Subject: Palletizing arm for our carton cells

We build small end-of-line packing cells and sell them through dealers to food and parts plants. Most of those plants still stack cartons by hand. We need a floor-standing six-axis palletizing arm, complete with a vacuum gripper. Six axes, because dealers will also re-tool it for case packing and machine loading. We expect to sell 400 a year.

The arm must carry 20 kg at the tool flange, which means cartons of up to 19 kg with the gripper on. Cartons are closed, up to 300 mm high, with tops as small as 250 x 160 mm. We want six a minute. The middle of the carton may be 1.5 m from the base's turning axis, with its top anywhere from 0.4 to 1.0 m above the floor, and up to 140° to either side of straight ahead. The grip should be at least 1.5 times what the working moves ask, and a carton must not drop if an air hose is cut.

The tool flange must be ISO 9409-1-50-4-M6, so that dealers' own tools fit. The arm stands on concrete with M12 anchors. Plants have 220 V three-phase, with 3 kW connected load for the arm, and air at 6 bar in 8 mm tube. Halls run from 0 to 40 °C and are full of carton dust, so the wrist must reach IP54. We supply the drive cabinet.

Our dealers' hoists limit the installed arm to 300 kg. A dealer must be able to change any motor on site without opening a joint.

The arm and gripper, without the cabinet, must reach us below 9,000 euros.

## Design

**What the cartons ask**

1. *Grip.* I take 10 m/s² sideways as the working limit. A 19 kg carton then asks 19 × 9.81 + 19 × 10 / 0.5 = 566 N of suction at friction 0.5. With its centre 150 mm under the pad, it tilts with 19 × 10 × 0.15 = 29 N m.

2. *Speed.* J1 turns at 138°/s (2.41 rad/s). At 1.5 m that gives 8.7 m/s² inward. With 2.9 rad/s² of acceleration the total is 9.7 m/s². A 140° swing takes about 1.8 s, so two swings use under 4 s of the 10 s per carton.

**Reaching 1.5 m without a balancer**

3. *Links.* J2 stands 295 mm out from J1, the upper arm is 620 mm, and the wrist centre lies 800 mm along and 170 mm above J3. Full reach is 295 + 620 + 818 = 1,733 mm. With J2 on J1's axis the same links would reach only 1,438 mm.

4. *J2 and J3.* Stretched level, with estimated masses, J2 holds (44 × 0.31 + 33 × 0.62 + 10 × 1.07 + 5 × 1.44 + 20 × 1.44) × 9.81 = 790 N m. A 3 kW motor gives 9.6 × 121 × 0.8 = 930 N m through a reducer rated 1,078 N m. A spring balancer would therefore only add parts and cost. J3 holds about 245 N m against 412 N m.

5. *Iron below, aluminium above.* The turntable and upper arm are ductile iron, because they take the blows of J2's end stops, the heaviest on the arm. The elbow, forearm and wrist are A356 aluminium, because J2 lifts them.

**Turning the base with the cables inside**

6. *J1.* A motor on the axis would block the cables. The 2 kW motor stands 118 mm behind it and drives a 26 to 92 tooth pair into a hollow 36.75 to 1 reducer, 130 to 1 in all. This gives 6.4 × 130 × 0.8 = 666 N m. Accelerating about 150 kg m² at 2.9 rad/s² takes 435 N m.

7. *Stop.* J1 ends on a steel pin with a 24 mm neck. It bends at about 24³ / 6 × 370 MPa / 62 mm = 14 kN, so an overrun costs a pin and not a base.

8. *Cables.* Thirteen cables and an air tube rise through J1 and twist over 1.02 m, or 162° a metre at 165°. From there most of them go on in a 42 mm conduit, which loops past J2 and J3 on the outside and lies in the upper arm between them. Hollow reducers would hide it, but the price favours solid through-bolt units.

**A slim wrist with no motors in it**

9. *Drives behind the elbow.* Motors at the wrist would need power and encoder cables across J4, and for J6 across J5 too. All three sit behind the elbow instead. J4 is driven by a belt. J5 and J6 are driven by two concentric shafts and mitre gears. The cost is that J4 disturbs J5 and J6, and J5 disturbs J6, so the controller must compensate.

10. *Torques.* The carton's centre hangs 316 mm below the wrist centre, so J5 sees 19 × 10 × 0.316 = 60 N m, and about 65 N m with wrist and gripper. J5 is rated 63 N m, with 137 N m at peak. J4 sees the same load when the carton is pushed across the forearm, and has 76 N m. J6 turns the carton about its own middle and has 25 N m. At J6's peak of 56 N m its wrist belt pulls 56 / (50 × 0.7 × 0.0115) = 140 N, against the 180 N it bears.

11. *Temperature.* The spacer that holds the forearm's front shaft bearing is aluminium like its housing, so warmth does not loosen it.

**Holding a carton through two turning joints**

12. *Pad.* Round suction cups leave more of a small top unused, and their thin lips leak across tape and flaps. A foam pad of 200 x 120 mm has eight cells of 42 x 50 mm, 165 cm² in all, which hold 1,160 N at 70 kPa. Each cell draws through a 2 mm nozzle. A pressure switch forbids the lift if a cell lies open. The gripper body and the suction plate are milled down to 3 mm over most of the chamber. With a 7 mm roof and a full 6 mm plate, gripper and swivel would weigh 1.3 kg, and a 19 kg carton would overload the flange by 0.3 kg. At 70 kPa a 3 mm wall across the chamber's 96 mm sees 0.57 × 0.07 × 96² / 3² = 41 MPa and sags 0.102 × 0.07 × 96⁴ / (70,000 × 3³) = 0.3 mm. A band of 6 mm across the middle takes the screws to the flange.

13. *Air path.* J6 turns 360° either way and would wind up a hose. A rotary joint carries the vacuum across J5, and a swivel ring round the tool flange carries it across J6. A non-return valve at that ring holds the vacuum if a hose is cut.

**What 400 a year and 9,000 euros allow**

14. Motors, reducers, belts, pulleys, mitre gears and bearings are catalogue parts. Die-casting tools would not pay back at 400 a year, so the large bodies are sand castings.

*Making*
- Base: cast iron, 7 mm wall, one core. Turntable, upper arm, elbow, forearm and wrist housing are also cored; the wrist body needs no core. Castings carry draft, and stock on machined faces.
- Upper arm: 6.5 mm wall, with both reducer seats milled in one set-up so that J2 and J3 stay parallel.
- J1 gears: 16MnCr5, hobbed, case-hardened and ground on their seats.
- Forearm shafts: C45, turned only at the ends of precision tube or bright bar.
- Plates and brackets: laser-cut, bent where needed.
- Wrist covers, gripper body and adapter: 6061, milled or turned. Swivel ring and cable sleeve: turned acetal.
- Suction plate: laser-cut, then milled out behind its cells. Belt cover gasket: cut from 0.5 mm rubber sheet.

*Assembly*
1. Fit the stop pin and cable tube to the base. Build the J1 reducer and gear into the turntable, and bolt it on from below.
2. Fit the shaft seal, the cable clamp with its sleeve, the J1 motor and the conduit support.
3. Bolt the J2 reducer to the upper arm and hoist both on. Add the J2 motor.
4. Add the elbow with its J3 and J4 reducers, then the J3 motor.
5. Bolt on the forearm. Push in the wrist housing with both shafts, their mitre gears shimmed.
6. Fit belts, motor plate and the three wrist motors, which slide to tension their belts.
7. Add wrist body, side plate, wrist belt, cover with its gasket, flange, swivel and gripper.
8. Lay in the harness and close the connector panel. Lift the folded arm by two M12 eye bolts onto its floor plate.

*Service.* Each motor draws out with its pinion, gear or pulley. The encoder battery changes from outside the panel.

**Check against the brief**
- 20 kg at the flange: met by calculation. J2 and J3 hold it, with the hand level too (J2 about 790 + 20 × 0.134 × 9.81 = 816 N m of 930). A 19 kg carton with gripper and swivel, about 0.97 kg, makes 19.97 kg. That leaves only 30 g, so this isn't shown until you weigh the first gripper; over 1 kg, it must be milled thinner.
- J5's duty at 65 N m, slightly over its continuous rating: to be tested, once its mean torque over a cycle is worked out; above 63 N m it needs a larger reducer. It should not hold a full carton on its side.
- Reach: met. The worst point, a 1.0 m top, needs 1,363 mm from J2, which has 1,438 mm.
- Swing of 140°: met, 165°.
- Six a minute: to be tested.
- Grip of 1.5: to be tested. Against slipping it is 1,160 / 566 = 2.0. Tilt across the pad's narrow side, with the weight hanging on it, leaves only 1,160 × 0.05 / (29 + 186 × 0.05) = 1.5 without upward acceleration, so the controller must lift and lower outside fast swings, and an emergency stop of J1 may use that up. Your cabinet must therefore be set to slow J1 at the working 2.9 rad/s², and J2 and J3 as gently as at work, before it cuts the power; J1 takes 2.41 / 2.9 = 0.8 s. A power cut skips this, so the cell needs a fence that holds a flung 19 kg carton.
- Small tops: met, 200 x 120 mm on 250 x 160 mm. Hose cut: to be tested on porous board, after working out how long the closed chamber holds.
- Flange: met, four M6 on 50 mm and a 31.5 mm pilot. 220 V, 6 bar and 8 mm tube: met, by 220 V motors and 8 mm fittings for 10 bar.
- M12 anchors: six holes fit them, but their hold isn't shown. J2's emergency stop tilts the arm with 3,000 N m, about 3,000 / (2 × 0.33) = 4.5 kN on each of the two farthest, so their type and depth must be worked out for your concrete.
- 3 kW: to be tested. The motors add up to 8 kW, so your cabinet's controller must be set to limit the sum; I estimate 700 W over a cycle.
- IP54: to be tested. The gear rooms are sealed, and the wrist belt cover sits on a gasket, as bare metal faces would let dust in to the belt. 0 to 40 °C: to be tested.
- 300 kg: met by estimate. The groups add up to about 258 kg. Weigh the first one.
- Motor change: met, as every reducer stays bolted to its links. The brake leaves with the motor, so the empty arm is first laid to rest: J2 fully back and J3 fully down, both eased 2° past their ranges onto their buffers. There its weight presses J2 back with (44 × 0.29 + 33 × 0.59 + 10 × 0.14 - 5 × 0.23) × 9.81 = 319 N m and J3 down with (10 × 0.45 + 5 × 0.82) × 9.81 = 84 N m. That is 2.2 and 0.7 kN on stop lugs made for 68 and 25 kN. A strap from the forearm, passed under its hose, down to an eye bolt in the turntable's rear lifting thread keeps anyone from pushing either up. If a dead motor can't drive the arm there, a hoist carries it while the cabinet frees the brake. On J1 the conduit support comes off too, and the gear rooms of J1, J2 and J3 lie open meanwhile, so their grease must be checked.
- 9,000 euros: not costed; quotes must be added up before release. Solid reducers on J2 and J3, catalogue drive parts and sand castings serve it.

Other weak spots: the base's cable loop bends the thickest cable to 4.7 diameters, where makers ask 10. This stays open: J1's and J3's power cables fall short too, and each power cable that does must be split into thinner ones, or one found that is made for such a bend. The pilots and bolt rings of all reducers but J4's are estimates, to be set right from the makers' drawings before any casting is machined. The first base and forearm castings should be sectioned for porosity.

design.py (build123d, millimetres) builds the pieces and their assembly, and ends with product, the parts list, where each made piece names the folder of its shop programs. Its other words: bodies: what moves as one, the first standing still; joins: how the copies of a body hold; joints: a tree, each at 0 in the pose drawn; couples: gears, screws, belts and cables; cables: drawn only; order: each copy with the way it comes from, and how far; show: about six seconds of the product at work; stands: false if it is held, hung or bolted down; mounted: what a wall, door or bench holds; yearly: how many are made in a year; spec: the ratings, loads, sizes and flows of such a product; drives: what moves each axis; tools: tool points with their payload; tolerances: datums, sizes and fits that matter, by piece. Part 1 of 5:

FILE: design.py
"""Six-axis palletizing arm, 20 kg, with a foam vacuum gripper."""

import functools
import math
from bisect import bisect
from collections import namedtuple
from itertools import accumulate

from build123d import *


# ---------------------------------------------------------------- patterns
Holes = namedtuple("Holes", "kind plane at d depth pitch", defaults=[0])  # the plane's normal points out of the metal
PITCH = {3: 0.5, 4: 0.7, 5: 0.8, 6: 1, 8: 1.25, 10: 1.5, 12: 1.75, 16: 2}
CLEAR = {3: 3.4, 4: 4.5, 5: 5.5, 6: 6.6, 8: 9, 10: 11, 12: 13.5, 16: 18}
HEAD = {3: (5.5, 2.5), 4: (7, 3), 5: (8.5, 4), 6: (10, 5), 8: (13, 6), 10: (16, 8), 12: (18, 10), 16: (24, 14)}  # ISO 4762: head, key
WASHER = {4: (4.3, 9, 0.8), 5: (5.3, 10, 1), 6: (6.2, 10, 1), 8: (8.4, 16, 1.6), 16: (17, 30, 3)}  # ISO 7089; 6 is a sealing ring, DIN 7603
GROOVE = {1.5: (2.5, 1.1), 2: (2.7, 1.5), 2.5: (3.4, 1.9)}  # face groove for an O-ring's cord: width, depth; that of 1.5 lies open to a spigot
Notch, NOTCH_W = namedtuple("Notch", "plane turn inner outer depth"), 3  # each axis has a pair; at its zero one blade gauge enters both
CENTRE = [(0, 0)]
X, Y, Z = Vector(1, 0, 0), Vector(0, 1, 0), Vector(0, 0, 1)


def polar(r, degrees, about=(0, 0)):
    return about[0] + r * math.cos(math.radians(degrees)), about[1] + r * math.sin(math.radians(degrees))


def ring(pcd, count, start=0, about=(0, 0)):
    return [polar(pcd / 2, start + 360 * k / count, about) for k in range(count)]


def corners(w, h, about=(0, 0)):
    return [(about[0] + i * w / 2, about[1] + j * h / 2) for i, j in ((1, 1), (-1, 1), (-1, -1), (1, -1))]


def oblong(w, h, r, about=(0, 0)):
    return [(*p, r) for p in corners(w - 2 * r, h - 2 * r, about)]


def both(*points):
    return [(side * p[0], *p[1:]) for side, row in ((1, points), (-1, points[::-1])) for p in row]


def facing(normal, x=0, y=0, z=0):
    return Plane((x, y, z), x_dir=Y if normal.X else X, z_dir=normal)


def up(z):
    return facing(Z, z=z)


def down(z):
    return facing(-Z, z=z)


def drilled(plane, at, screw, depth):
    return Holes("drilled", plane, at, CLEAR[screw], depth)


def tapped(plane, at, d, depth, pitch=0):
    return Holes("tapped", plane, at, d, depth, pitch or PITCH[d])


def tapped_through(plane, at, d, depth, pitch=0):
    return Holes("tapped through", plane, at, d, depth, pitch or PITCH[d])


def reamed(plane, at, d, depth):
    return Holes("reamed", plane, at, d, depth)


def reamed_through(plane, at, d, depth):
    return Holes("reamed through", plane, at, d, depth)


def sunk(floor, at, d, height):
    return Holes("sunk", floor.offset(height), at, d, height)


def seat(plane, d, depth, at=CENTRE):
    return Holes("seat", plane, at, d, depth)


def groove(plane, bore, cord):
    return Holes("groove", plane, CENTRE, bore + cord, GROOVE[cord][1], cord)


def posts(pcd, count, step):
    """Four bolts in each post of a reducer's carrier."""
    return [polar(pcd / 2, 360 * k / count + step * (i - 1.5)) for k in range(count) for i in range(4)]


# ---------------------------------------------------------------- axes and links
PLATE_T = 25  # mounting plate; heights below count from its top
J2_X, J2_Z = 295, 505
UPPER_ARM = 620  # J2 to J3
RISE = 170  # J3 to the forearm's axis
FOREARM = 800  # J3 to the wrist centre
HAND = 134  # wrist centre to the tool flange
SWING, LEAN, DROOP = 55, 33, 8
DRAFT, STOCK, LEAD = 1.5, 4, 0.6  # castings: draft, machining stock; lead-in of seats
FIT, TIGHT = 0.04, 0.02  # clearance of a pilot, off the shaft; interference of a bearing or dowel

# ---------------------------------------------------------------- servo motors
M40_PLUG, M23_PLUG, M17_PLUG, M12_PLUG = (40, 46, 92), (23, 27, 62), (17, 21, 48), (12, 15, 40)  # thread, across, long
Motor = namedtuple("Motor", "name frame flange pilot pcd screw shaft reach key stack brake encoder grams plug")
J1_MOTOR = Motor("130 frame, 2 kW, 6.4 N m, brake 12 N m", 130, 12, 110, 145, 8, 22, 50, 6, 102, 46, 32, 8400, M23_PLUG)
J2_MOTOR = Motor("130 frame, 3 kW, 9.6 N m, brake 16 N m", 130, 12, 110, 145, 8, 22, 50, 6, 152, 46, 32, 11500, M40_PLUG)
J3_MOTOR = Motor("130 frame, 1.5 kW, 4.8 N m, brake 12 N m", 130, 12, 110, 145, 8, 22, 50, 6, 96, 46, 32, 7800, M23_PLUG)
J4_MOTOR = Motor("80 frame, 750 W, 2.4 N m, brake 3.2 N m", 80, 8, 70, 90, 6, 19, 40, 6, 96, 36, 28, 3300, M17_PLUG)
WRIST_MOTOR = Motor("60 frame, 400 W, 1.3 N m, brake 1.5 N m", 60, 7, 50, 70, 5, 14, 30, 5, 86, 34, 26, 1700, M17_PLUG)
PILOT_H, SOCKET_H = 3, 10

# ---------------------------------------------------------------- reducers: sections (r, z) and bolt rings
# Ratings and outside diameters follow the catalogue sizes. The pilots and bolt rings of J1, J2, J3, J5 and J6 are estimates
J1_RATIO, J2_RATIO, J3_RATIO, J4_RATIO, J5_RATIO, J6_RATIO = 36.75, 121, 121, 50, 80, 50
J1_CASE = [(85.5, 9), (99.5, 9), (99.5, 20), (125, 20), (125, 47), (99.5 - FIT, 47), (99.5 - FIT, 66), (98.5, 67), (85.5, 67)]
J1_OUTPUT = [(36, 0), (87.5, 0), (88 - FIT, 0.5), (88 - FIT, 8.5), (85, 8.5), (85, 64), (45.4, 64), (45.4, 39.6), (36, 39.6)]
J1_INPUT = [(37, 40), (45, 40), (45, 76), (65, 76), (65, 83), (50, 83), (50, 86), (37, 86)]
J1_CASE_RING, J1_OUTPUT_RING, J1_INPUT_RING = ring(233, 12, 15), ring(142, 9), ring(118, 6)
J2_CASE = [(78.5, -26), (90, -26), (91 - FIT, -25), (91 - FIT, 0), (122, 0), (122, 26), (98, 26), (98, 46), (78.5, 46)]
J2_OUTPUT = [(19.4, -24), (78, -24), (78, 46.5), (80 - FIT, 46.5), (80 - FIT, 54.5), (79.5, 55), (0, 55), (0, 44.4), (19.4, 44.4)]
J2_CASE_RING, J2_OUTPUT_RING = ring(226, 12, 15), posts(120, 3, 21)
J3_CASE = [(61, -22), (75, -22), (76 - FIT, -21), (76 - FIT, 0), (95, 0), (95, 24), (79, 24), (79, 41), (61, 41)]
J3_OUTPUT = [(19.4, -20), (60.5, -20), (60.5, 41.5), (62.5 - FIT, 41.5), (62.5 - FIT, 49.5), (62, 50), (0, 50), (0, 40.4), (19.4, 40.4)]
J3_CASE_RING, J3_OUTPUT_RING = ring(175, 16, 11.25), posts(88, 2, 26)
J4_CASE = [(22.45, -32.5), (56.7, -32.5), (57.5 - FIT, -31.7), (57.5 - FIT, 0), (73.5, 0), (73.5, 11), (57.5, 11), (57.5, 24), (48.95, 24), (48.95, 2), (22.45, 2)]  # hollow unit 32
J4_OUTPUT = [(22.45, 2.3), (48.5, 2.3), (48.5, 24.5), (48, 25), (24.5, 25), (24.5, 23), (22.45, 23)]
J4_INPUT = [(18, -39.5), (27, -39.5), (27, -32.9), (22, -32.9), (22, 26), (18, 26)]
J4_CASE_RING, J4_OUTPUT_RING, J4_INPUT_RING = ring(132, 12, 15), ring(72, 12), ring(45, 6)
J5_CASE = [(0, -13), (44, -13), (44, -9), (57.5, -9), (57.5, 0), (45 - FIT / 2, 0), (45 - FIT / 2, 27.5), (44.5, 28), (38.4, 28), (38.4, 12), (20.4, 12), (20.4, -6.4), (0, -6.4)]
J5_OUTPUT = [(20.4, 12.4), (38, 12.4), (38, 31), (23 - FIT / 2, 31), (23 - FIT / 2, 33.5), (22.5, 34), (15, 34), (15, 22.4), (20.4, 22.4)]
J5_INPUT = [(0, -6), (20, -6), (20, 22), (10, 22), (10, 28), (7, 28), (7, 44), (0, 44)]
J5_CASE_RING, J5_OUTPUT_RING = ring(102, 12, 15), [polar(29, a) for a in range(-105, 106, 30)]
J6_CASE = [(6.9, -9), (32.5, -9), (33 - FIT / 2, -8.5), (33 - FIT / 2, 0), (45, 0), (45, 7), (35, 7), (35, 19), (30.4, 19), (30.4, 9), (16.4, 9), (16.4, -4.4), (6.9, -4.4)]
J6_OUTPUT = [(0, 9.4), (30, 9.4), (30, 21), (10, 21), (10, 18), (0, 18)]
J6_INPUT = [(0, -20.5), (5, -20.5), (5, -9.5), (6.5, -9.5), (6.5, -4), (16, -4), (16, 9), (0, 9)]
J6_CASE_RING, J6_OUTPUT_RING = ring(79, 8, 22.5), ring(50, 8, 22.5)

# ---------------------------------------------------------------- mounting plate and base
PLATE_W, PLATE_HOLE = 450, 340
ANCHORS = corners(380, 380)
DOWEL_R, DOWEL_TURN = 228, 52
BASE_DOWELS = ring(2 * DOWEL_R, 2, DOWEL_TURN)
PLATE_ANCHORS = tapped_through(up(PLATE_T), ANCHORS, 16, PLATE_T)
FLOOR_ANCHORS = drilled(up(PLATE_T), corners(204, 412) + [(206, 102), (206, -102)], 12, PLATE_T)  # M12 into the floor, in the open between the feet
PLATE_DOWELS = reamed_through(up(PLATE_T), BASE_DOWELS, 8 - TIGHT, PLATE_T)
FOOT_R, FOOT_H, FLANGE_R = 34, 24, 209
DRUM_R, DRUM_H, DRUM_DRAFT, BASE_WALL = 200, 118, 4, 7
FACET_TURN, FACET = 17, [(186, -68, 14), (186, 68, 14)]
FACET_ROOM = [(173, -62, 20), (173, 62, 20)]
NECK_R, NECK_H = 150, 157
RING_HUB_T, RING_RIM_T = 21, 14  # the ring that carries the J1 seat, at the hub and at the neck: 21 MPa for each 1000 N m of tilt
RIBS, RIB_T = 20, 11
BOX_X, BOX_W, BOX_H = -370, 234, 155  # connector box
WINDOW_W, WINDOW_H, WINDOW_Z = 186, 111, 76
WAY_W, WAY_H, WAY_R = 150, 102, 30  # the drum's wall runs on through the box, and the cables pass this opening in it
STOP_AT, J1_STOP_Z, STOP_BOSS_R, STOP_TOP, STOP_BOTTOM = (-270, 0), 255, 35, 188, 117
STOP_SHANK, STOP_SOCKET, STOP_NECK, STOP_HEAD, STOP_HEAD_L, STOP_L = 30, 66, 24, 40, 40, 153
J1_STOP = [(0, 0), (STOP_SHANK / 2 - 0.8, 0), (STOP_SHANK / 2 - FIT / 2, 3), (STOP_SHANK / 2 - FIT / 2, STOP_SOCKET - 2), (STOP_NECK / 2, STOP_SOCKET + 5), (STOP_NECK / 2, STOP_L - STOP_HEAD_L - 9),
           (STOP_HEAD / 2, STOP_L - STOP_HEAD_L), (STOP_HEAD / 2, STOP_L - 2), (STOP_HEAD / 2 - 2, STOP_L), (0, STOP_L)]
J1_SEAT_Z, TUBE_D = 165, 70
NECK_TOP = J1_SEAT_Z + 3
RATING_PLANE = Plane((*polar(176, FACET_TURN), DRUM_H + 1), x_dir=(*polar(1, FACET_TURN + 90), 0), z_dir=Z)
RATING_L, RATING_W, RATING_T, RATING_AT = 140, 16, 2, [(-62, 0), (62, 0)]
PANEL_PLANE = facing(-X, x=BOX_X, z=WINDOW_Z)
PANEL_SCREWS = corners(200, 125) + [(0, 62.5), (0, -62.5)]
BASE_SEAT = seat(up(NECK_TOP), 176, 3)
BASE_COLLAR = sunk(up(J1_SEAT_Z - 7), CENTRE, 100, 7)  # the sump of J1's grease
BASE_BORE = seat(up(J1_SEAT_Z - 7), TUBE_D, 21)
BASE_DRAIN = tapped_through(down(J1_SEAT_Z - 21), [(-43.5, 0)], 10, 14, 1)  # a hose leads spent grease to the connector panel
BASE_DRAIN_SPOT = sunk(BASE_DRAIN.plane, BASE_DRAIN.at, 21, 4)
BASE_GROOVE = groove(up(J1_SEAT_Z), 106, 2.5)
BASE_BOLTS = drilled(up(J1_SEAT_Z), J1_OUTPUT_RING, 12, 26)
BASE_BOLT_SPOTS = sunk(down(J1_SEAT_Z - 21), J1_OUTPUT_RING, 20, 4)
BASE_ANCHORS = drilled(down(0), ANCHORS, 16, FOOT_H)
BASE_ANCHOR_SPOTS = sunk(up(FOOT_H - 2), ANCHORS, 34, 3)
BASE_DOWEL_HOLE = reamed_through(down(0), [polar(DOWEL_R, 180 - DOWEL_TURN)], 8.03, FOOT_H + 1)
BASE_DOWEL_SLOT = [(*polar(DOWEL_R + along, -DOWEL_TURN), 4.03) for along in (-1.5, 1.5)]
BASE_VENTS = drilled(up(NECK_H), ring(236, 12, 15), 6, RING_HUB_T)  # under the turntable's skirt; they hold the casting for milling, and are then plugged
BASE_STOP = seat(up(STOP_TOP), STOP_SHANK, STOP_SOCKET, [STOP_AT])
BASE_STOP_WAY = drilled(BASE_STOP.plane.offset(-BASE_STOP.depth), [STOP_AT], 12, STOP_TOP - BASE_STOP.depth - STOP_BOTTOM)  # a bent stop is driven out from below
BASE_NOTCH = Notch(up(NECK_H), 90, 131, 154, 3)
BASE_RATING = tapped(RATING_PLANE, RATING_AT, 4, 7)
BASE_PANEL = tapped_through(PANEL_PLANE, PANEL_SCREWS, 5, 12)
EARTH_BOSS_AT, EARTH_BOSS_DEEP, EARTH_BOSS_T = (-79, 0), 34, 8.5  # the base's own earth point, cast on the box's wall behind the window
BASE_EARTH = tapped_through(PANEL_PLANE.offset(-EARTH_BOSS_DEEP), [EARTH_BOSS_AT], 6, EARTH_BOSS_T)
BASE_EARTH_SPOT = sunk(BASE_EARTH.plane, BASE_EARTH.at, 24, 3)
CABLE_TUBE = [(31, 1.5), (32.5, 0), (34.4, 0), (35.04, 0.6), (35.04, 14), (38, 14), (38, 18), (35, 18), (35, 156), (34, 158), (32.5, 158), (31, 156.5)]
TUBE_Z = J1_SEAT_Z - 21

# connector panel
PANEL_W, PANEL_H, PANEL_T = 214, 139, 6
Socket = namedtuple("Socket", "at long screws opening")  # bulkhead housings of size 24B and 10B
POWER_SOCKET, SIGNAL_SOCKET = Socket((-24, 27), 140, 130, 112), Socket((-46, -27), 93, 83, 65)
SOCKET_W, SOCKET_ROWS, SOCKET_OPENING, SOCKET_FLANGE, SOCKET_BACK = 44, 32, 35, 4, 22
BOARD_W, BOARD_H, BOARD_T, BOARD_AT, BOARD_SCREWS, STANDOFF_H = 72, 46, 1.6, (52, -28), (63, 37), 8
BATTERY_AT, BATTERY_D, BATTERY_L, BATTERY_Z, HOLDER_D = (79, 20), 17, 50, -37, 22  # size ER17505, changed from outside
AIR_AT, DRAIN_AT, EARTH_AT = (58, 36), (80, 46), (8, -2)
PANEL_HOLES = drilled(up(PANEL_T), PANEL_SCREWS, 5, PANEL_T)
PANEL_SOCKETS = tapped_through(up(PANEL_T), [p for s in (POWER_SOCKET, SIGNAL_SOCKET) for p in corners(s.screws, SOCKET_ROWS, s.at)], 4, PANEL_T)
PANEL_POSTS = tapped_through(up(PANEL_T), corners(*BOARD_SCREWS, BOARD_AT), 3, PANEL_T)
PANEL_BATTERY = tapped_through(up(PANEL_T), [BATTERY_AT], HOLDER_D, PANEL_T, 1)
PILLAR_L, BUNDLE_AT, CLAMP_EARS = 140, (0, 2), both((56, 0))  # the harness is clamped to the panel and to the turntable, and twists between the two
CLAMP_R, CLAMP_T, CLAMP_RECESS, INSERT_D, INSERT_T = 40, 25, 5, 68, 15
# The turntable's clamp also grips the collar of an acetal sleeve, which lines the whole cable tube and turns with the harness
LINING_D, LINING_BORE, LINING_L, LINING_COLLAR = 60, 55, 170, CLAMP_T - INSERT_T - CLAMP_RECESS
CABLE_SLEEVE = [(LINING_BORE / 2, 8), (LINING_BORE / 2 + 0.9, 0.7), (LINING_BORE / 2 + 1.5, 0), (LINING_D / 2 - 0.4, 0), (LINING_D / 2, 0.4), (LINING_D / 2, LINING_L - LINING_COLLAR),
                (INSERT_D / 2 + TIGHT, LINING_L - LINING_COLLAR), (INSERT_D / 2 + TIGHT, LINING_L), (LINING_BORE / 2 + 1, LINING_L), (LINING_BORE / 2, LINING_L - 1)]
PANEL_PILLARS = tapped_through(up(PANEL_T), [(x + BUNDLE_AT[0], y + BUNDLE_AT[1]) for x, y in CLAMP_EARS], 6, PANEL_T)
BUNDLE_R, AROUND = 24, 12  # through J1 the cables lie within this radius, 3.5 clear of the sleeve; the ring that they form in the conduit
Strand = namedtuple("Strand", "d clamped ducted", defaults=[None, None])  # its angle in the clamps and in the conduit; with none it lies in the middle
STRANDS = {
    "J3 power": Strand(10), "J2 power": Strand(14, -15), "air": Strand(8, 27, 35), "J4 power": Strand(8, 55, 80), "J1 power": Strand(12, 92), "J5 power": Strand(8, 128, 125), "J6 power": Strand(8, 156, 170),
    "J1 encoder": Strand(6, 181), "J6 encoder": Strand(6, 202, 211), "J5 encoder": Strand(6, 224, 247), "J3 encoder": Strand(6, 245, 283), "valves": Strand(5, 265, 319), "J4 encoder": Strand(6, 285, 355), "J2 encoder": Strand(6, 307),
}
CLAMPED = {name: (0, 0) if s.clamped is None else (BUNDLE_R - s.d / 2, s.clamped) for name, s in STRANDS.items()}
DUCTED = {"J3 power": (0, 0)} | {name: (AROUND, s.ducted) for name, s in STRANDS.items() if s.ducted}
PANEL_AIR = tapped_through(up(PANEL_T), [AIR_AT, DRAIN_AT], 14, PANEL_T, 1)
PANEL_EARTH = tapped_through(up(PANEL_T), [EARTH_AT], 6, PANEL_T)
EARTH_WASHER, LUG_T, LUG_L, LUG_BARREL, EARTH_LEAD_D = (6.4, 11, 0.7), 1, 19, 6.6, 5  # toothed washer DIN 6798; ring terminal and lead of 6 mm2

# ---------------------------------------------------------------- J1 gearing
MODULE, GEAR_TEETH, PINION_TEETH, BACKLASH = 2, 92, 26, 0.08
J1_MOTOR_X = -MODULE * (GEAR_TEETH + PINION_TEETH) / 2
GEAR_Z, GEAR_FACE, GEAR_WEB, GEAR_R = J1_SEAT_Z + 83, 16, 8, MODULE * (GEAR_TEETH + 2) / 2
CENTRE_GEAR = [(36.5, 3.5), (50, 3.5), (50, 0.5), (50.5, 0), (GEAR_R, 0), (GEAR_R, GEAR_FACE), (43, GEAR_FACE), (43, 18), (40 + TIGHT / 2, 18), (40 + TIGHT / 2, 27.5), (39.5, 28), (36.5, 28)]
GEAR_BOLTS = drilled(up(GEAR_FACE), J1_INPUT_RING, 5, GEAR_FACE)
GEAR_BOLT_SPOTS = sunk(up(GEAR_WEB), J1_INPUT_RING, 10, GEAR_FACE - GEAR_WEB)
PINION_Z, PINION_FACE, PINION_L, PINION_HUB, PINION_R = GEAR_Z - 2, 20, 42, 20, MODULE * (PINION_TEETH + 2) / 2
PINION = [(11, 0.5), (11.5, 0), (PINION_R, 0), (PINION_R, PINION_FACE), (PINION_HUB + 1, PINION_FACE), (PINION_HUB, PINION_FACE + 1), (PINION_HUB, PINION_L - 0.5), (PINION_HUB - 0.5, PINION_L), (11.5, PINION_L), (11, PINION_L - 0.5)]
KEY_H, KEY_PLAY = 2.5, 0.3  # DIN 6885: how far a key stands over its shaft
PINION_SET = tapped_through(facing(X, x=PINION_HUB, z=32), CENTRE, 6, 8)

# ---------------------------------------------------------------- stops of J2 and J3
# A dog on the upper arm meets the face of a polyurethane buffer 2 degrees past each end of the range; a cast lug backs the buffer, whose stud carries nothing
Stop = namedtuple("Stop", "centre r turn way")  # the buffer's face lies at that radius and angle; way: 1 if its lug stands anticlockwise of it
BUFFER_D, BUFFER_H, BUFFER_STUD, BUFFER_Y, LUG_Y, DOG_Y, PAST = 40, 30, 8, -108, -129, -86, 2
J2_RANGE, J2_STOP_R, J2_DOG = (-70, 95), 145, 8  # from plumb; the dog's half angle
J3_RANGE, J3_STOP_R, J3_DOG = (-90, 70), 122, 9  # from square to the upper arm
J2_STOPS = [Stop((J2_X, J2_Z), J2_STOP_R, -90 - end + way * (J2_DOG + PAST), way) for end, way in zip(J2_RANGE, (1, -1))]
J3_STOPS = [Stop((0, 0), J3_STOP_R, -90 + end + way * (J3_DOG + PAST), way) for end, way in zip(J3_RANGE[::-1], (1, -1))]


def beside(stop, circles):
    """Circles that are measured along the stop's radius and toward its lug."""
    return [(*polar(v, stop.turn + 90 * stop.way, polar(u, stop.turn, stop.centre)), r) for u, v, r in circles][::stop.way]


def buffer_seat(stop):
    (x, z, _), (u, v) = beside(stop, [(stop.r, BUFFER_H, 0)])[0], polar(1, stop.turn - 90 * stop.way)
    return tapped(Plane((x, BUFFER_Y, z), x_dir=-Y, z_dir=(u, 0, v)), CENTRE, BUFFER_STUD, 14)


def dog(inner, outer, half, r, lean):
    """Corners of a dog toward -x, whose flanks are radial where the buffers meet them; lean: what the draft has taken off there."""
    corner = lambda radius, side: (*polar(radius, 180 + side * (half - math.degrees(math.asin((r - lean) / radius)))), r)
    return [corner(outer - r, 1), corner(inner + r, 1), corner(inner + r, -1), corner(outer - r, -1)]


# ---------------------------------------------------------------- turntable
SKIRT_Z, J1_FLANGE_Z, DECK_Z = 165, J1_SEAT_Z + 47, 298
HUB = [(0, SKIRT_Z - STOCK), (139, SKIRT_Z - STOCK), (143, 240, 6), (156, 252, 6), (156, 287, 8), (0, 296)]
HUB_ROOM = [(0, SKIRT_Z - STOCK), (131, SKIRT_Z - STOCK), (131, J1_FLANGE_Z - STOCK, 3), (96.5, J1_FLANGE_Z - STOCK), (96.5, 241), (132, 241, 6), (141, 253, 6), (141, 279, 6), (66, 284, 4), (58, 268), (41, 268), (41, 310), (0, 310)]
MOTOR_PAD = oblong(146, 70, 12, (J1_MOTOR_X, 269))
DECK_PAD = oblong(116, 36, 9, (-6, 288))
SHOULDER_R, TOWER_WALL, TOWER_NEAR, TOWER_FAR = 135, 7, 72, 50
TOWER = [(84, 280, 22), (166, 280, 22), (J2_X, J2_Z, SHOULDER_R), (90, 528, 28)]
TOWER_POCKET = [(84, 312, 15), (200, 312, 15), (J2_X, J2_Z, SHOULDER_R - TOWER_WALL), (90, 528, 28 - TOWER_WALL)]
J1_BUFFER_X, J1_BUFFER_D, NOSE_T = 268, 60, 30  # a buffer on each flank of the outrigger's nose
OUTRIGGER, OUTRIGGER_NOSE = oblong(111, 44, 8, (180.5, J1_STOP_Z + 2)), [(212, J1_STOP_Z + 2, 19), (J1_BUFFER_X, J1_STOP_Z, J1_BUFFER_D / 2)]
J2_SEAT_Y, J2_MOTOR_Y = -75, -12
J2_LUG, J2_LUG_RIB, J2_LUG_R = [(122, 33, 9), (159, 33, 9), (128, 68, 9), (102, 68, 9)], [(134, 35, 9), (157, 35, 9), (122, 67, 9)], 126  # for 68 kN: the arm at full speed
J2_MARK = [(J2_X, J2_Z - r, 8) for r in (122, 146)]
CONDUIT_Z, BRACKET_Y, BRACKET_AT = 388, 104, [(-22, 74), (22, 74)]
J1_UNDER, J1_DECK = down(J1_FLANGE_Z), facing(Z, x=J1_MOTOR_X, z=DECK_Z)
J2_FACE, J2_BACK = facing(-Y, J2_X, J2_SEAT_Y, J2_Z), facing(Y, J2_X, J2_MOTOR_Y, J2_Z)
TURN_FLANGE = sunk(J1_UNDER, CENTRE, 254, STOCK + 1)
TURN_SEAT = seat(J1_UNDER, 199, 22)
TURN_GROOVE = groove(J1_UNDER, 208, 2.5)
TURN_BOLTS = tapped(J1_UNDER, J1_CASE_RING, 10, 20)
TURN_BEARING = seat(down(268), 100.04, 8.3)  # the ring finds its height as the reducer is bolted up, and retaining compound then fixes it
TURN_SEAL = seat(up(DECK_Z), 90, 10)
TURN_PILOT = seat(J1_DECK, J1_MOTOR.pilot, 8)
TURN_MOTOR_GROOVE = groove(J1_DECK, 118, 2.5)
TURN_MOTOR = tapped(J1_DECK, ring(J1_MOTOR.pcd, 4, 45), 8, 15)
TURN_BRACKET = tapped(up(DECK_Z), BRACKET_AT, 6, 10)
LAND_Y, LAND_W = -125, 66  # flat for the grease plugs
TURN_PLUGS = tapped_through(up(287), both((18, -114)), 10, 12, 1)
TURN_ROW = tapped(TURN_PLUGS.plane, [polar(132, turn) for turn in range(-90, -49, 10)], 5, 6)  # for the user's cable holders
DECK_CLAMP_TURN = 57
TURN_CLAMP = tapped(up(DECK_Z), ring(2 * CLAMP_EARS[0][0], 2, DECK_CLAMP_TURN), 6, 12)
TURN_NOTCH, TOWER_NOTCH = Notch(down(SKIRT_Z), -90, 128, 143, 3), Notch(J2_FACE.offset(STOCK), -90, 122, 157, 3)
TOWER_SEAT = seat(J2_FACE, 182, 28)
TOWER_GROOVE = groove(J2_FACE, 195, 2.5)
TOWER_BOLTS = drilled(J2_FACE, J2_CASE_RING, 10, 24)
TOWER_FLANGE = sunk(J2_FACE, CENTRE, 250, STOCK)
TOWER_BUFFERS = [buffer_seat(stop) for stop in J2_STOPS]
TOWER_BOLT_SPOTS = sunk(facing(Y, J2_X, J2_SEAT_Y + 20, J2_Z), J2_CASE_RING, 18, 6)
TOWER_PILOT = seat(J2_BACK, J2_MOTOR.pilot, 26)
TOWER_MOTOR_GROOVE = groove(J2_BACK, 118, 2.5)
TOWER_MOTOR = tapped(J2_BACK, ring(J2_MOTOR.pcd, 4, 45), 8, 15)
TOWER_PLUGS = tapped_through(J2_BACK, ring(156, 2, 90), 10, 26, 1)
# Two eye bolts DIN 580 M12 lift the robot, folded to J2 15 degrees forward and J3 70 down: its centre of gravity then hangs between and under them. At work the threads are plugged
LIFT_Y, LIFT_REAR, LIFT_FRONT, LIFT_BOSS = -30, (86, 560), (J2_X, J2_Z + SHOULDER_R - 4), 26
TOWER_EYES = [thread(facing(Z, x, LIFT_Y, z), CENTRE, 12, 23) for thread, (x, z) in ((tapped_through, LIFT_REAR), (tapped, LIFT_FRONT))]
TOWER_EYE_SPOTS = [sunk(eye.plane, CENTRE, 32, 6) for eye in TOWER_EYES]
HUB_CLAMPS = drilled(up(290), [polar(150, a) for a in (-147, -33, 50, 70, 110, 135)], 6, 50)  # hold the casting for milling
NOSE_FLANKS = [sunk(facing(way, J1_BUFFER_X, way.Y * NOSE_T / 2, J1_STOP_Z), CENTRE, J1_BUFFER_D + 3, 3) for way in (-Y, Y)]
TURN_STOP = tapped_through(NOSE_FLANKS[0].plane.offset(-3), CENTRE, 10, NOSE_T)
BRACKET_T, BRACKET_W, BRACKET_FOOT, FITTING_HOLE = 4, 72, 46, 40.5
# A support on the J1 motor's two near screws holds the conduit half way to the arm, clear over the J1 stop
SUPPORT_T, SUPPORT_SLOPE, SUPPORT_FOOT, SUPPORT_RAMP, SUPPORT_TAB = BRACKET_T, 45, 28, 82, 22  # lengths along its underside, from the screws to the holder
SUPPORT_LEG, SUPPORT_STRAIGHT, SUPPORT_CORNER, SUPPORT_TURN = 16, 14, 8, -30  # the legs run straight past each bend; the conduit's direction in the holder
SUPPORT_X, SUPPORT_Y = TURN_MOTOR.at[-1]
SUPPORT_KNEE, SUPPORT_RISE = polar(SUPPORT_RAMP, SUPPORT_SLOPE, (SUPPORT_FOOT, 0))
SUPPORT_EARS = drilled(up(SUPPORT_T), both((SUPPORT_X, 0)), J1_MOTOR.screw, SUPPORT_T)
SUPPORT_EYE = drilled(up(SUPPORT_RISE + SUPPORT_T), [(0, SUPPORT_KNEE + SUPPORT_TAB)], 8, SUPPORT_T)

# ---------------------------------------------------------------- upper arm: x along it, -y to the front, z outward
ARM_Y, ARM_WALL, ARM_MID, ELBOW_HUB_R = -125, 6.5, 52, 116
ARM_ROWS = [(x, -front, back, 8, top, 4, ARM_MID) for x, front, back, top in (
    (-SHOULDER_R, 135, 135, 106), (20, 136, 133, 106), (70, 135, 120, 106), (135, 131, 90, 105), (205, 127, 72, 104), (290, 125, 80, 102),
    (370, 128, 87, 100), (450, 131, 87, 98), (530, 130, 97, 96), (595, 121, 113, 95), (UPPER_ARM + ELBOW_HUB_R, 116, 116, 94))]
ARM_ENDS = dict(start=(SHOULDER_R, "z"), end=(ELBOW_HUB_R, "z"))
ARM_PADS = [(0, 94, 76, 42, 27), (UPPER_ARM, 76, 60, 28, 24)]  # x; outer pad, inner boss and core hole radii; boss height
ARM_WINDOWS = [[(62, -44, 38), (98, -32, 38)], [(452, -28, 44), (486, -26, 44)]]  # the conduit goes in and comes out
ARM_RIBS = (250, 360, UPPER_ARM - J3_STOP_R)  # the last one backs the J3 dog
DOG_Z = ARM_Y - DOG_Y
STOP_LUG, STOP_ROOT = [(-182, -4, 9), *dog(127, 167, J2_DOG, 8, 2)], [(-153, -15, 12), (-118, -24, 12), (-118, 24, 12), (-153, 15, 12)]
J3_LUG_DOG = [(UPPER_ARM + x, y, r) for x, y, r in dog(102, 142, J3_DOG, 7, 1)]
BACK_LUG, FRONT_LUG = [(490, 84, 10), (515, 84, 10), (505, 98, 8)], [(510, -126, 10), (485, -126, 10), (497, -137, 8)]
ARM_NOTCHES = [Notch(down(DOG_Z), 180, 124, 194, 3), Notch(facing(-Z, x=UPPER_ARM, z=DOG_Z), 180, 100, 145, 3)]  # in the dogs
CLAMP_X, CLAMP_Y, CLAMP_Z, CLAMP_AT = 556, -24, 100, [(0, -34), (0, 34)]
HOLDER_XY, HOLDER_FOOT_Z, HOLDER_Z, HOLDER_GRIP = (205, -30), 18, 56, 14  # a second clamp stands inside the arm, next to the lower window
LINER_D, LINER_W, SQUEEZE = 48, 20, 0.5  # in each clamp a rubber liner is squeezed onto the conduit
TRIM_T, TRIM_LIP = 2, 6  # rubber trim on the windows' edges
TRIM_PLANES = [Plane((0, 0, 102.9), x_dir=X, z_dir=(0, -0.02, 1)), Plane((0, 0, 105.8), x_dir=(1, 0, -0.025), z_dir=(0.025, 0, 1))]  # the middle of the wall at each
ARM_HOLDER = drilled(down(HOLDER_FOOT_Z - HOLDER_GRIP), [(HOLDER_XY[0], -HOLDER_XY[1])], 8, HOLDER_GRIP)
HOLDER_NUT = tapped_through(down(0), CENTRE, 8, HOLDER_Z - HOLDER_FOOT_Z - LINER_D / 2 + 1)
ARM_HOLDER_SPOT = sunk(ARM_HOLDER.plane, ARM_HOLDER.at, 32, 3)
ARM_J2_SEAT, ARM_J3_SEAT = seat(down(0), 160, 5), seat(down(0), 125, 5, [(UPPER_ARM, 0)])
ARM_J2_BOLTS = tapped_through(down(5), J2_OUTPUT_RING, 12, 23)
ARM_J3_BOLTS = tapped_through(facing(-Z, x=UPPER_ARM, z=5), J3_OUTPUT_RING, 10, 20)
ARM_J2_GROOVES = [groove(ARM_J2_BOLTS.plane, bore, 2.5) for bore in (92, 142)]  # inside and outside the screws, whose holes open into the grease
ARM_J3_GROOVES = [groove(ARM_J3_BOLTS.plane, bore, 2.5) for bore in (63, 108)]
ARM_DRAINS = drilled(up(24), [(122, -44), (122, -18), (424, -28), (450, -58), (450, 2), (482, -54)], 6, 24)  # under the windows; they hold the casting for milling
ARM_CLAMP = tapped_through(facing(Z, CLAMP_X, CLAMP_Y, CLAMP_Z), CLAMP_AT, 6, 20)

# ---------------------------------------------------------------- elbow: x along the forearm from J3
J3_SEAT_Y, J3_MOTOR_Y, DRUM3_R = -80, 8, 99
MOTOR_X, BACK_X, CHAMBER_X, J4_SEAT_X, NOSE_X, BULKHEAD_T = 46, 56, 104, 135, 164, 15
J3_LUG, HANGER_AT = [(107, 32, 7), (136, 32, 7), (126, 60, 7), (92, 60, 7)], [(-162, 60), (-162, 83)]  # for 25 kN
J3_MARK = [(0, -90, 12), (0, -110, 10)]
ELBOW_FRAME = [(0, 0, DRUM3_R), (132, -12, 19), (146, 138, 14), (67, 138, 14), (43, 102, -10), (0, 0, DRUM3_R), (*HANGER_AT[1], 15), (*HANGER_AT[0], 15), (-112, 33, -10)]
ELBOW_POCKETS, POCKET_FLOOR = [[(112, 8, 9), (131, 14, 9), (138, 74, 9), (86, 80, 9)], [(-160, 62, 8), (-108, 58, 8), (-84, 80, 8), (-160, 81, 8)]], -54  # their floors carry the lugs
BARREL_ROWS = [(BACK_X - STOCK, -66, 90, -80, 80, 4, 0), (85, -72, 89, -81, 81, 3.4, 0), (115, -81, 85, -82, 82, 2.5, 0), (142, -83, 83, -82, 82, 2.05, 0), (NOSE_X + STOCK, -81, 81, -80, 80, 2, 0)]
LID_Z, LID_X, LID_L, LID_W, LID_T = RISE + 92, 89, 66, 80, 4
Teeth = namedtuple("Teeth", "count pitch")  # GT profile: 9 wide, a belt of 3 mm pitch bears 180 N and one of 5 mm 250 N; the peak torques ask 140 N and 195 N
MOTOR_TEETH, WRIST_TEETH, J4_MOTOR_TEETH, J4_TEETH, BELT_W = Teeth(40, 3), Teeth(24, 3), Teeth(24, 5), Teeth(40, 5), 9
J4_BELT, SHAFT_BELT, WRIST_BELT = Teeth(54, 5), Teeth(73, 3), Teeth(72, 3)
J4_SPAN, SHAFT_SPAN, WRIST_SPAN = 53.5, SHAFT_BELT.pitch * (SHAFT_BELT.count - MOTOR_TEETH.count) / 2, 70.5  # the wrist belt goes on with 3 mm of slack, which its roller takes up
J4_TURN, J5_TURN, J6_TURN = 90, -30, 210  # where the motors stand round the forearm's axis
J4_AT, J5_AT, J6_AT = polar(J4_SPAN, J4_TURN), polar(SHAFT_SPAN, J5_TURN), polar(SHAFT_SPAN, J6_TURN)
J6_LANE, J5_LANE, J4_LANE, PULLEY_W = 63.5, 76.5, 89.5, 12  # middles of the belts
CHAMBER = [(20, -36, 17), (*J5_AT, 24), (38, 24, 24), (*J4_AT, 24), (-38, 24, 24), (*J6_AT, 24), (-20, -36, 17)]
MOTOR_PLATE = both((20, -52.5, 12), (66, -48, 12), (68, 12, 12), (62, 56, 12), (32, 83, 10))
PLATE_SCREWS, PLATE_PINS = both((71, 14), (60, 54)) + [(0, -59)], both((68, 33))
HANGER_T, FITTING_AT = 8, (-215, 165)
J3_FACE, J3_BACK = facing(-Y, y=J3_SEAT_Y), facing(Y, y=J3_MOTOR_Y)
ELBOW_REAR, J4_FACE = facing(X, x=BACK_X, z=RISE), facing(X, x=J4_SEAT_X, z=RISE)


def behind(points):
    """A pattern round the forearm's axis, seen from the motors."""
    return [(x, -y, *more) for x, y, *more in points]


ELBOW_SEAT = seat(J3_FACE, 152, 24)
ELBOW_GROOVE = groove(J3_FACE, 157, 2)
ELBOW_BOLTS = tapped(J3_FACE, J3_CASE_RING, 8, 19)
ELBOW_FLANGE = sunk(J3_FACE, CENTRE, 2 * DRUM3_R, STOCK)
ELBOW_BUFFERS = [buffer_seat(stop) for stop in J3_STOPS]
ELBOW_HANGER = tapped(J3_FACE, HANGER_AT, 6, 14)
ELBOW_PILOT = seat(J3_BACK, J3_MOTOR.pilot, 26)
ELBOW_MOTOR_GROOVE = groove(J3_BACK, 118, 2.5)
ELBOW_MOTOR = tapped(J3_BACK, ring(J3_MOTOR.pcd, 4, 45), 8, 15)
ELBOW_PLUGS = tapped(J3_BACK, ring(147, 2, 0), 10, 10, 1)
ELBOW_PLUG_WAYS = Holes("drilled", J3_BACK.offset(-10), ELBOW_PLUGS.at, 4, 17)
ELBOW_J4_FACE = sunk(J4_FACE, CENTRE, 149, NOSE_X - J4_SEAT_X)
ELBOW_J4_SEAT = seat(J4_FACE, 115, BULKHEAD_T + 1)
ELBOW_J4_BOLTS = tapped(J4_FACE, J4_CASE_RING, 5, 10.5)
ELBOW_PLATE = tapped(facing(-X, x=BACK_X, z=RISE), behind(PLATE_SCREWS), 5, 12)
ELBOW_PINS = reamed(facing(-X, x=BACK_X, z=RISE), behind(PLATE_PINS), 5 - TIGHT, 8)
ELBOW_DRAINS = drilled(J3_FACE, [(130, 68), (114, 72), (98, 74), (-142, 76)], 6, 28)  # in the pockets; they hold the casting for milling
ELBOW_LID = tapped(facing(Z, x=LID_X, z=LID_Z), corners(52, 66), 4, 8)
ELBOW_NOTCH, NOSE_NOTCH = Notch(J3_FACE.offset(-1), -90, 102, 123, 3), Notch(facing(X, x=NOSE_X, z=RISE), 90, 72, 85, 3)
MOTOR_PLATE_T = BACK_X - MOTOR_X
TAKE_UP = 2  # wide openings, and screws a size under the flanges' holes, let each motor slide 0.75 either way to tension its belt
PLATE_J4_PILOT = Holes("bored", down(0), behind([J4_AT]), J4_MOTOR.pilot + TAKE_UP, MOTOR_PLATE_T)
PLATE_WRIST_PILOTS = Holes("bored", down(0), behind([J5_AT, J6_AT]), WRIST_MOTOR.pilot + TAKE_UP, MOTOR_PLATE_T)
PLATE_J4_BOLTS = tapped_through(down(0), behind(ring(J4_MOTOR.pcd, 4, 45, J4_AT)), 5, MOTOR_PLATE_T)
PLATE_WRIST_BOLTS = tapped_through(down(0), behind(ring(WRIST_MOTOR.pcd, 4, 45, J5_AT) + ring(WRIST_MOTOR.pcd, 4, 45, J6_AT)), 4, MOTOR_PLATE_T)
PLATE_HOLES = drilled(down(0), behind(PLATE_SCREWS), 5, MOTOR_PLATE_T)
PLATE_PIN_HOLES = reamed_through(down(0), behind(PLATE_PINS), 5.03, MOTOR_PLATE_T)
LID_HOLES = drilled(up(LID_T), ELBOW_LID.at, 4, LID_T)
LID_EJECTOR = tapped_through(up(LID_T), [(-10, 19), (-10, -19)], 4, LID_T)
LID_EYE, EYE_POST = tapped_through(up(LID_T), [(3, -20)], 5, LID_T), 25
HANGER = [(*HANGER_AT[0], 11), (*HANGER_AT[1], 11), (*FITTING_AT, 34)]

# ---------------------------------------------------------------- forearm and its shafts
J4_OUTPUT_X, DISC_R, DISC_T = J4_SEAT_X + 25, 73, 11
ROOT_X, JOINT_X, FOREARM_WALL = J4_OUTPUT_X + DISC_T, -150, 5.5  # the joint lies behind the wrist centre
TUBE_L, ROOT_R, ROOT_T, TIP_R = FOREARM + JOINT_X - ROOT_X, 69, 9, 45
FOREARM_CURVE = [(55, 16), (51, 96), (42, 226), (36, 341), (34.5, 401), (37, 441), (44, 465)]
JOINT_RING = [polar(39, a + side) for side in (0, 180) for a in (-20, 0, 20)]
ROOT_SPIGOT, TIP_SPIGOT, SHAFT_SEAT_D = (28 - FIT / 2, 3), (23.5 - FIT / 2, 5), 37.02  # the rear bearing floats in its seat
FOREARM_SEAT = seat(down(-ROOT_SPIGOT[1]), SHAFT_SEAT_D, 18)
FUNNEL_Z, FUNNEL_TOP, FUNNEL_ANGLE = 8, 14, 30  # a cone on the tube's side leads that bearing in from 3.4 off centre
FOREARM_THROAT = Holes("bored", up(TUBE_L + TIP_SPIGOT[1]), CENTRE, 41, 20)
ROOT_RING = ring(123, 12, 15)
FOREARM_BOLTS = drilled(down(0), ROOT_RING, 5, ROOT_T)
DISC = [(22.75, -1.8), (24.1, -1.8), (24.5 - FIT / 2, -1.4), (24.5 - FIT / 2, 0), (DISC_R - 0.5, 0), (DISC_R, 0.5), (DISC_R, DISC_T - 2), (DISC_R - 2, DISC_T),
        (28.5, DISC_T), (28, DISC_T - 0.5), (28, DISC_T - 5), (22.75, DISC_T - 5)]  # its spigot enters the J4 reducer, and the forearm's enters it
DISC_BOLTS = drilled(up(DISC_T), J4_OUTPUT_RING, 5, DISC_T)
DISC_BOLT_SPOTS = sunk(up(5), J4_OUTPUT_RING, 10, DISC_T - 5)
DISC_THREADS = tapped_through(up(DISC_T), ROOT_RING, 5, DISC_T)
FOREARM_JOINT = tapped(up(TUBE_L), JOINT_RING, 5, 13)
PIN_D, PIN_L = 5, 16  # beside each pilot a diamond pin clocks the joint; half of it is pressed in
DISC_PIN, DISC_NOTCH = reamed_through(up(DISC_T), [(61.5, 0)], PIN_D - TIGHT, DISC_T), Notch(up(DISC_T), 90, 71, 76, 4)
FOREARM_PIN, FOREARM_TIP_PIN = reamed_through(down(0), DISC_PIN.at, PIN_D + 0.03, ROOT_T), reamed(up(TUBE_L), [(0, 39)], PIN_D - TIGHT, PIN_L / 2)
OUTER_X, OUTER_L, INNER_X, INNER_L = J5_LANE - PULLEY_W / 2, 706.5, J6_LANE - PULLEY_W / 2, 730.5  # shafts
SEAT_19, SEAT_22 = (19 - TIGHT / 2) / 2, (22 - TIGHT / 2) / 2
SHOULDER_Z = 106.5
SPLIT, PRESS = 490, 0.03  # each shaft is two lengths pressed together
INNER_SPLIT, SEAT_10, SOCKET_10 = OUTER_X + SPLIT - 30.5 - INNER_X, 10.005 / 2, 9.98 / 2  # a third bearing stands in the inner shaft's joint, and lifts its whirling speed to over 10000 rpm

# The front 6800 alone locates the inner shaft, which slides in the rear one; a wave washer between that and the pulley pulls it back with 30 N
SHIM_T, WAVE_WASHER, WAVE_H, SLIDE_10 = 0.5, (10.2, 16, 0.2), 0.8, 9.98 / 2
REAR_BEARING_Z = WAVE_H + SHIM_T
OUTER_SHAFT = [(9, REAR_BEARING_Z + 5), (SEAT_19, REAR_BEARING_Z + 5), (SEAT_19, 0.3), (9.8, 0), (12, 0), (12.48, 0.5), (12.48, SHOULDER_Z - 9), (12.505, SHOULDER_Z - 8), (12.505, SHOULDER_Z), (14, SHOULDER_Z), (14, SPLIT), (12, SPLIT), (11.5, SPLIT - 0.5), (11.5, SPLIT - 25), (9.8, SPLIT - 25), (9.51, SPLIT - 25.3), (9.51, SPLIT - 32), (9, SPLIT - 32)]
OUTER_STUB = [(9, SPLIT - 24), (11, SPLIT - 24), (11.5 + PRESS, SPLIT - 22), (11.5 + PRESS, SPLIT), (14, SPLIT), (14, OUTER_L - 29), (12.5, OUTER_L - 29), (12.5, OUTER_L - 0.5), (12, OUTER_L), (9.8, OUTER_L), (SEAT_19, OUTER_L - 0.3), (SEAT_19, OUTER_L - 5), (9, OUTER_L - 5)]
INNER_SHAFT = [(0, 0), (4.5, 0), (SLIDE_10, 0.5), (SLIDE_10, 21), (6, 21), (6, 23), (8, 25), (8, INNER_SPLIT - 2), (6.3, INNER_SPLIT - 0.6), (6.3, INNER_SPLIT),
               (5.3, INNER_SPLIT), (SOCKET_10, INNER_SPLIT - 0.3), (SOCKET_10, INNER_SPLIT - 24), (0, INNER_SPLIT - 24)]
INNER_STUB = [(0, INNER_SPLIT - 23), (4.5, INNER_SPLIT - 23), (SEAT_10, INNER_SPLIT - 21), (SEAT_10, INNER_SPLIT + 5), (6.3, INNER_SPLIT + 5), (6.3, INNER_SPLIT + 6), (8, INNER_SPLIT + 8),
              (8, INNER_L - 21), (6, INNER_L - 19), (6, INNER_L - 16), (5, INNER_L - 16), (5, INNER_L - 0.5), (4.5, INNER_L), (0, INNER_L)]
Key = namedtuple("Key", "w long sunk")  # DIN 6885 A, square; the wheel's set screw bears on it
J5_KEY_B, J5_KEY_H, J5_KEY_L, J5_KEY_CHAMFER = 5, 5, 12, 0.3
KEY_3, KEY_5, SET_L = Key(3, 8, 1.8), Key(J5_KEY_B, J5_KEY_L, 3), 3
KEYS = {10: KEY_3, 14: KEY_5, 25: KEY_3}  # by the bore; the wall of the hollow shaft takes no deeper one
OUTER_KEYS, INNER_KEYS = (6, OUTER_L - 10), (6, INNER_L - 6)
SPACER_L, SPACER_SHIM = 92.5, (40, 46.9, SHIM_T)  # the shim is picked so that the forearm's spigot nips the 6005's outer ring by up to 0.02 as the joint closes
SPACER = [(21, 0), (23, 0), (23.45, 0.45), (23.45, SPACER_L - 0.45), (23, SPACER_L), (21, SPACER_L)]

# ---------------------------------------------------------------- wrist, about its centre
BEVEL_MODULE = 1.5
Bevel = namedtuple("Bevel", "teeth face bore hub back step screw_z shim")  # back: from the apex to its seat, on which a pack of shims, 0.1 to 0.9 in steps of 0.05, sets the mesh
OUTER_BEVEL, J5_BEVEL, SMALL_BEVEL = Bevel(28, 7, 25, 34, 40, 31, 33, 35), Bevel(28, 7, 14, 24, 34, 20, 26, 20), Bevel(18, 5.5, 10, 18, 23, 12.5, 18, 13)
HEAD_R, HEAD_Y, JOINT_T = 45, 31, 18
HEAD_NECK = [(-128, -22, 20), (-106, -22, 20), (-62, -71, -40), (-10, -12, 20), (-10, 12, 20), (-62, 71, -40), (-106, 22, 20), (-128, 22, 20)]
HEAD_REAR, HEAD_NEAR, HEAD_FAR = facing(-X, x=JOINT_X), facing(-Y, y=-HEAD_Y), facing(Y, y=HEAD_Y)
HEAD_BEARING = seat(HEAD_REAR, 47, 110)
HEAD_THROAT = Holes("bored", HEAD_REAR.offset(-110), CENTRE, 45, 18)
HEAD_JOINT = drilled(HEAD_REAR, JOINT_RING, 5, JOINT_T)
HEAD_ROOM = seat(HEAD_FAR, 68, 54)
HEAD_TRUNNION = tapped(HEAD_FAR, ring(80, 6, 30), 4, 9)
HEAD_PILOT = seat(HEAD_NEAR, 46, 8)
HEAD_BOLTS = drilled(HEAD_NEAR, J5_OUTPUT_RING, 5, 8)
HEAD_EYE = tapped(facing(Z, x=-117, z=41), CENTRE, 5, 10)
HEAD_EYE_SPOT = sunk(HEAD_EYE.plane, CENTRE, 11, 2)
HEAD_PIN, HEAD_NOTCH = reamed(HEAD_REAR, behind(FOREARM_TIP_PIN.at), PIN_D + 0.03, PIN_L / 2 + 1), Notch(HEAD_NEAR, 90, 41, 48, 3)
HEAD_GROOVES = [groove(HEAD_REAR, HEAD_BEARING.d, 1.5), groove(HEAD_FAR, HEAD_ROOM.d, 1.5), groove(HEAD_NEAR, 67, 2)]
HEAD_PLUGS = [tapped_through(facing(way, z=42.5 * way.Z), CENTRE, 10, 9, 1) for way in (Z, -Z)]  # grease goes in at one and out at the other
HEAD_PLUG_SPOTS = [sunk(plug.plane, CENTRE, 15, 3) for plug in HEAD_PLUGS]
TRUNNION_Y, SIDE_Y, SIDE_T = 23, 46, 11
TRUNNION = [(9.5, 6), (SEAT_22, 6), (SEAT_22, 0.3), (11.3, 0), (14, 0), (14, 4), (33.5, 4), (34 - FIT / 2, 4.5), (34 - FIT / 2, 8), (44, 8), (44, 13), (19, 13), (17, 15), (17, 26), (15 + TIGHT / 4, 26), (15 + TIGHT / 4, 33.5), (14.5, 34), (11.3, 34), (SEAT_22, 33.7), (SEAT_22, 28), (9.5, 28)]
TRUNNION_BOLTS = drilled(up(13), HEAD_TRUNNION.at, 4, 5)
SLEEVE = [(9.5, 6), (SEAT_22, 6), (SEAT_22, 0.3), (11.3, 0), (15, 0), (15.5 - FIT / 2, 0.5), (15.5 - FIT / 2, 23), (18.5, 23), (18.5, 25), (15.5 - FIT / 2, 25), (15.5 - FIT / 2, 33.5), (15, 34), (11.3, 34), (SEAT_22, 33.7), (SEAT_22, 28), (9.5, 28)]
CROSS_Y, CROSS_L, PULLEY_Y = 12, 58, 64
CROSS_SHAFT = [(0, 0), (4.5, 0), (5, 0.5), (5, CROSS_L - 0.5), (4.5, CROSS_L), (0, CROSS_L)]
CROSS_KEYS = (SMALL_BEVEL.screw_z - CROSS_Y, PULLEY_Y - CROSS_Y)
RING_R, RING_Y, RING_INNER_Y, BODY_PARTING, J6_SEAT = 62, -62, -34, -47, 103
BODY_RING = [(0, 0, RING_R), (-32, -94, 14), (32, -94, 14)]
BODY_BLOCK = both((32, -94, 13.6), (32, -74, 13), (10, -61, 13))
SIDE_SCREWS = both((28, -74), (28, -94))
BODY_NEAR, BODY_FAR, BODY_UNDER = facing(-Y, y=RING_Y), facing(Y, y=SIDE_Y), down(-J6_SEAT)
BODY_RING_SEAT = seat(BODY_NEAR, 90, 30)
BODY_RING_BOLTS = tapped(BODY_NEAR, J5_CASE_RING, 4, 10)
BODY_SLEEVE = seat(BODY_FAR, 31, 41, [(0, WRIST_SPAN)])
BODY_SIDE = tapped(BODY_FAR, behind(SIDE_SCREWS), 5, 12)
BODY_J6_SEAT = seat(BODY_UNDER, 66, 9.5)
BODY_BEVEL_ROOM = Holes("bored", BODY_UNDER.offset(-9.5), CENTRE, 32, 18)
BODY_J6_BOLTS = tapped(BODY_UNDER, J6_CASE_RING, 4, 11)
BODY_PIN, BODY_NOTCHES = reamed(BODY_FAR, [(32, 84)], PIN_D - TIGHT, PIN_L / 2), [Notch(facing(Y, y=RING_INNER_Y), 0, 43, 65, 3), Notch(BODY_UNDER, 90, 48, 66, 3)]
BODY_GROOVES = [groove(BODY_FAR.shift_origin((0, SIDE_Y, -WRIST_SPAN)), BODY_SLEEVE.d, 1.5), groove(BODY_UNDER, BODY_J6_SEAT.d, 1.5)]
BODY_PLUGS = [tapped(facing(way, 41 * way.X, 16, -78), CENTRE, 10, 10, 1) for way in (X, -X)]
BODY_PLUG_SPOTS, BODY_PLUG_WAYS = [sunk(plug.plane, CENTRE, 15, 4) for plug in BODY_PLUGS], [Holes("drilled", plug.plane.offset(-10), CENTRE, 4, 20) for plug in BODY_PLUGS]
SIDE_PLATE = [(0, 0, 40), (28, 94, 9), (-28, 94, 9)]
COVER_SCREWS = both((26, 12), (23, 52)) + [(0, -29.5)]
SIDE_BEARING = seat(up(SIDE_T), 42, 9)
SIDE_THROAT = Holes("bored", up(2), CENTRE, 38, 2)
SIDE_SLEEVE = seat(up(SIDE_T), 31, 9, [(0, WRIST_SPAN)])
SIDE_COLLAR = sunk(down(2), [(0, -WRIST_SPAN)], 38, 2)
SIDE_BOLTS = drilled(up(SIDE_T), behind(SIDE_SCREWS), 5, SIDE_T)
SIDE_BOLT_SPOTS = sunk(up(5), SIDE_BOLTS.at, 10, SIDE_T - 5)
SIDE_COVER_HOLES = tapped_through(up(SIDE_T), COVER_SCREWS, 4, SIDE_T)
SIDE_PIN = reamed_through(up(SIDE_T), BODY_PIN.at, PIN_D + 0.03, SIDE_T)
ROLLER_AT, ROLLER_D, ROLLER_JOURNAL, ROLLER_THROW, ROLLER_GRIP = (13.3, WRIST_SPAN / 2), 22, 14, 2, 10  # turning its eccentric takes the path of the 216 mm wrist belt from 214.9 to 217.4
SIDE_ROLLER = tapped_through(up(SIDE_T), [(ROLLER_AT[0], ROLLER_AT[1] - ROLLER_THROW)], 4, SIDE_T)
COVER, COVER_ROOM, COVER_H, COVER_WALL, COVER_EDGE = [(0, 0, 37), (0, WRIST_SPAN, 27)], [(0, 0, 19.5), (0, WRIST_SPAN, 16)], 19, 2.5, 2  # its rim keeps the support bearing in
GASKET_T = 0.5  # under the cover
COVER_HOLES = drilled(up(COVER_H), COVER_SCREWS, 4, COVER_H)
COVER_ROLLER = sunk(down(COVER_H - COVER_WALL), behind(SIDE_ROLLER.at), 31, COVER_H - COVER_WALL)
UNION_EARS, UNION_FOOT, UNION_OUT_Z, UNION_IN_Z, UNION_REACH = both((30, 0)), 4, 13, 30, 24  # a rotary joint on the J5 axis takes the vacuum across it
UNION_OUT_TURN, UNION_IN_TURN = 50, 180
COVER_UNION = tapped(up(COVER_H), UNION_EARS, 4, 10)
CAP = [(0, 14), (45, 14), (45, 8.5), (58, 8.5), (58, 0), (62, 0), (62, 14), (59, 17), (42, 17), (36, 20), (0, 20)]
CAP_BOLTS = drilled(up(17), J5_CASE_RING, 4, 8.5)
CAP_BOLT_SPOTS = sunk(up(12.5), J5_CASE_RING, 8, 4.5)

# tool flange: ISO 9409-1-50-4-M6
FLANGE_T = 10
TOOL_FLANGE = [(0, -2.5), (9.5, -2.5), (10 - FIT / 2, -2), (10 - FIT / 2, 0), (31.5, 0), (31.5, FLANGE_T - 0.5), (31, FLANGE_T), (16.25, FLANGE_T), (15.75, FLANGE_T - 0.5), (15.75, FLANGE_T - 6), (0, FLANGE_T - 6)]
TOOL_RING, TOOL_PIN = ring(50, 4, 45), [(25, 0)]
FLANGE_THREADS = tapped_through(up(FLANGE_T), TOOL_RING, 6, FLANGE_T)
FLANGE_PIN = reamed_through(up(FLANGE_T), TOOL_PIN, 6 - TIGHT, FLANGE_T)
FLANGE_BOLTS = drilled(up(FLANGE_T), J6_OUTPUT_RING, 4, FLANGE_T)
FLANGE_BOLT_SPOTS = sunk(up(5.5), J6_OUTPUT_RING, 7.5, 4.5)
FLANGE_NOTCH = Notch(up(FLANGE_T), 90, 30, 35, 4)
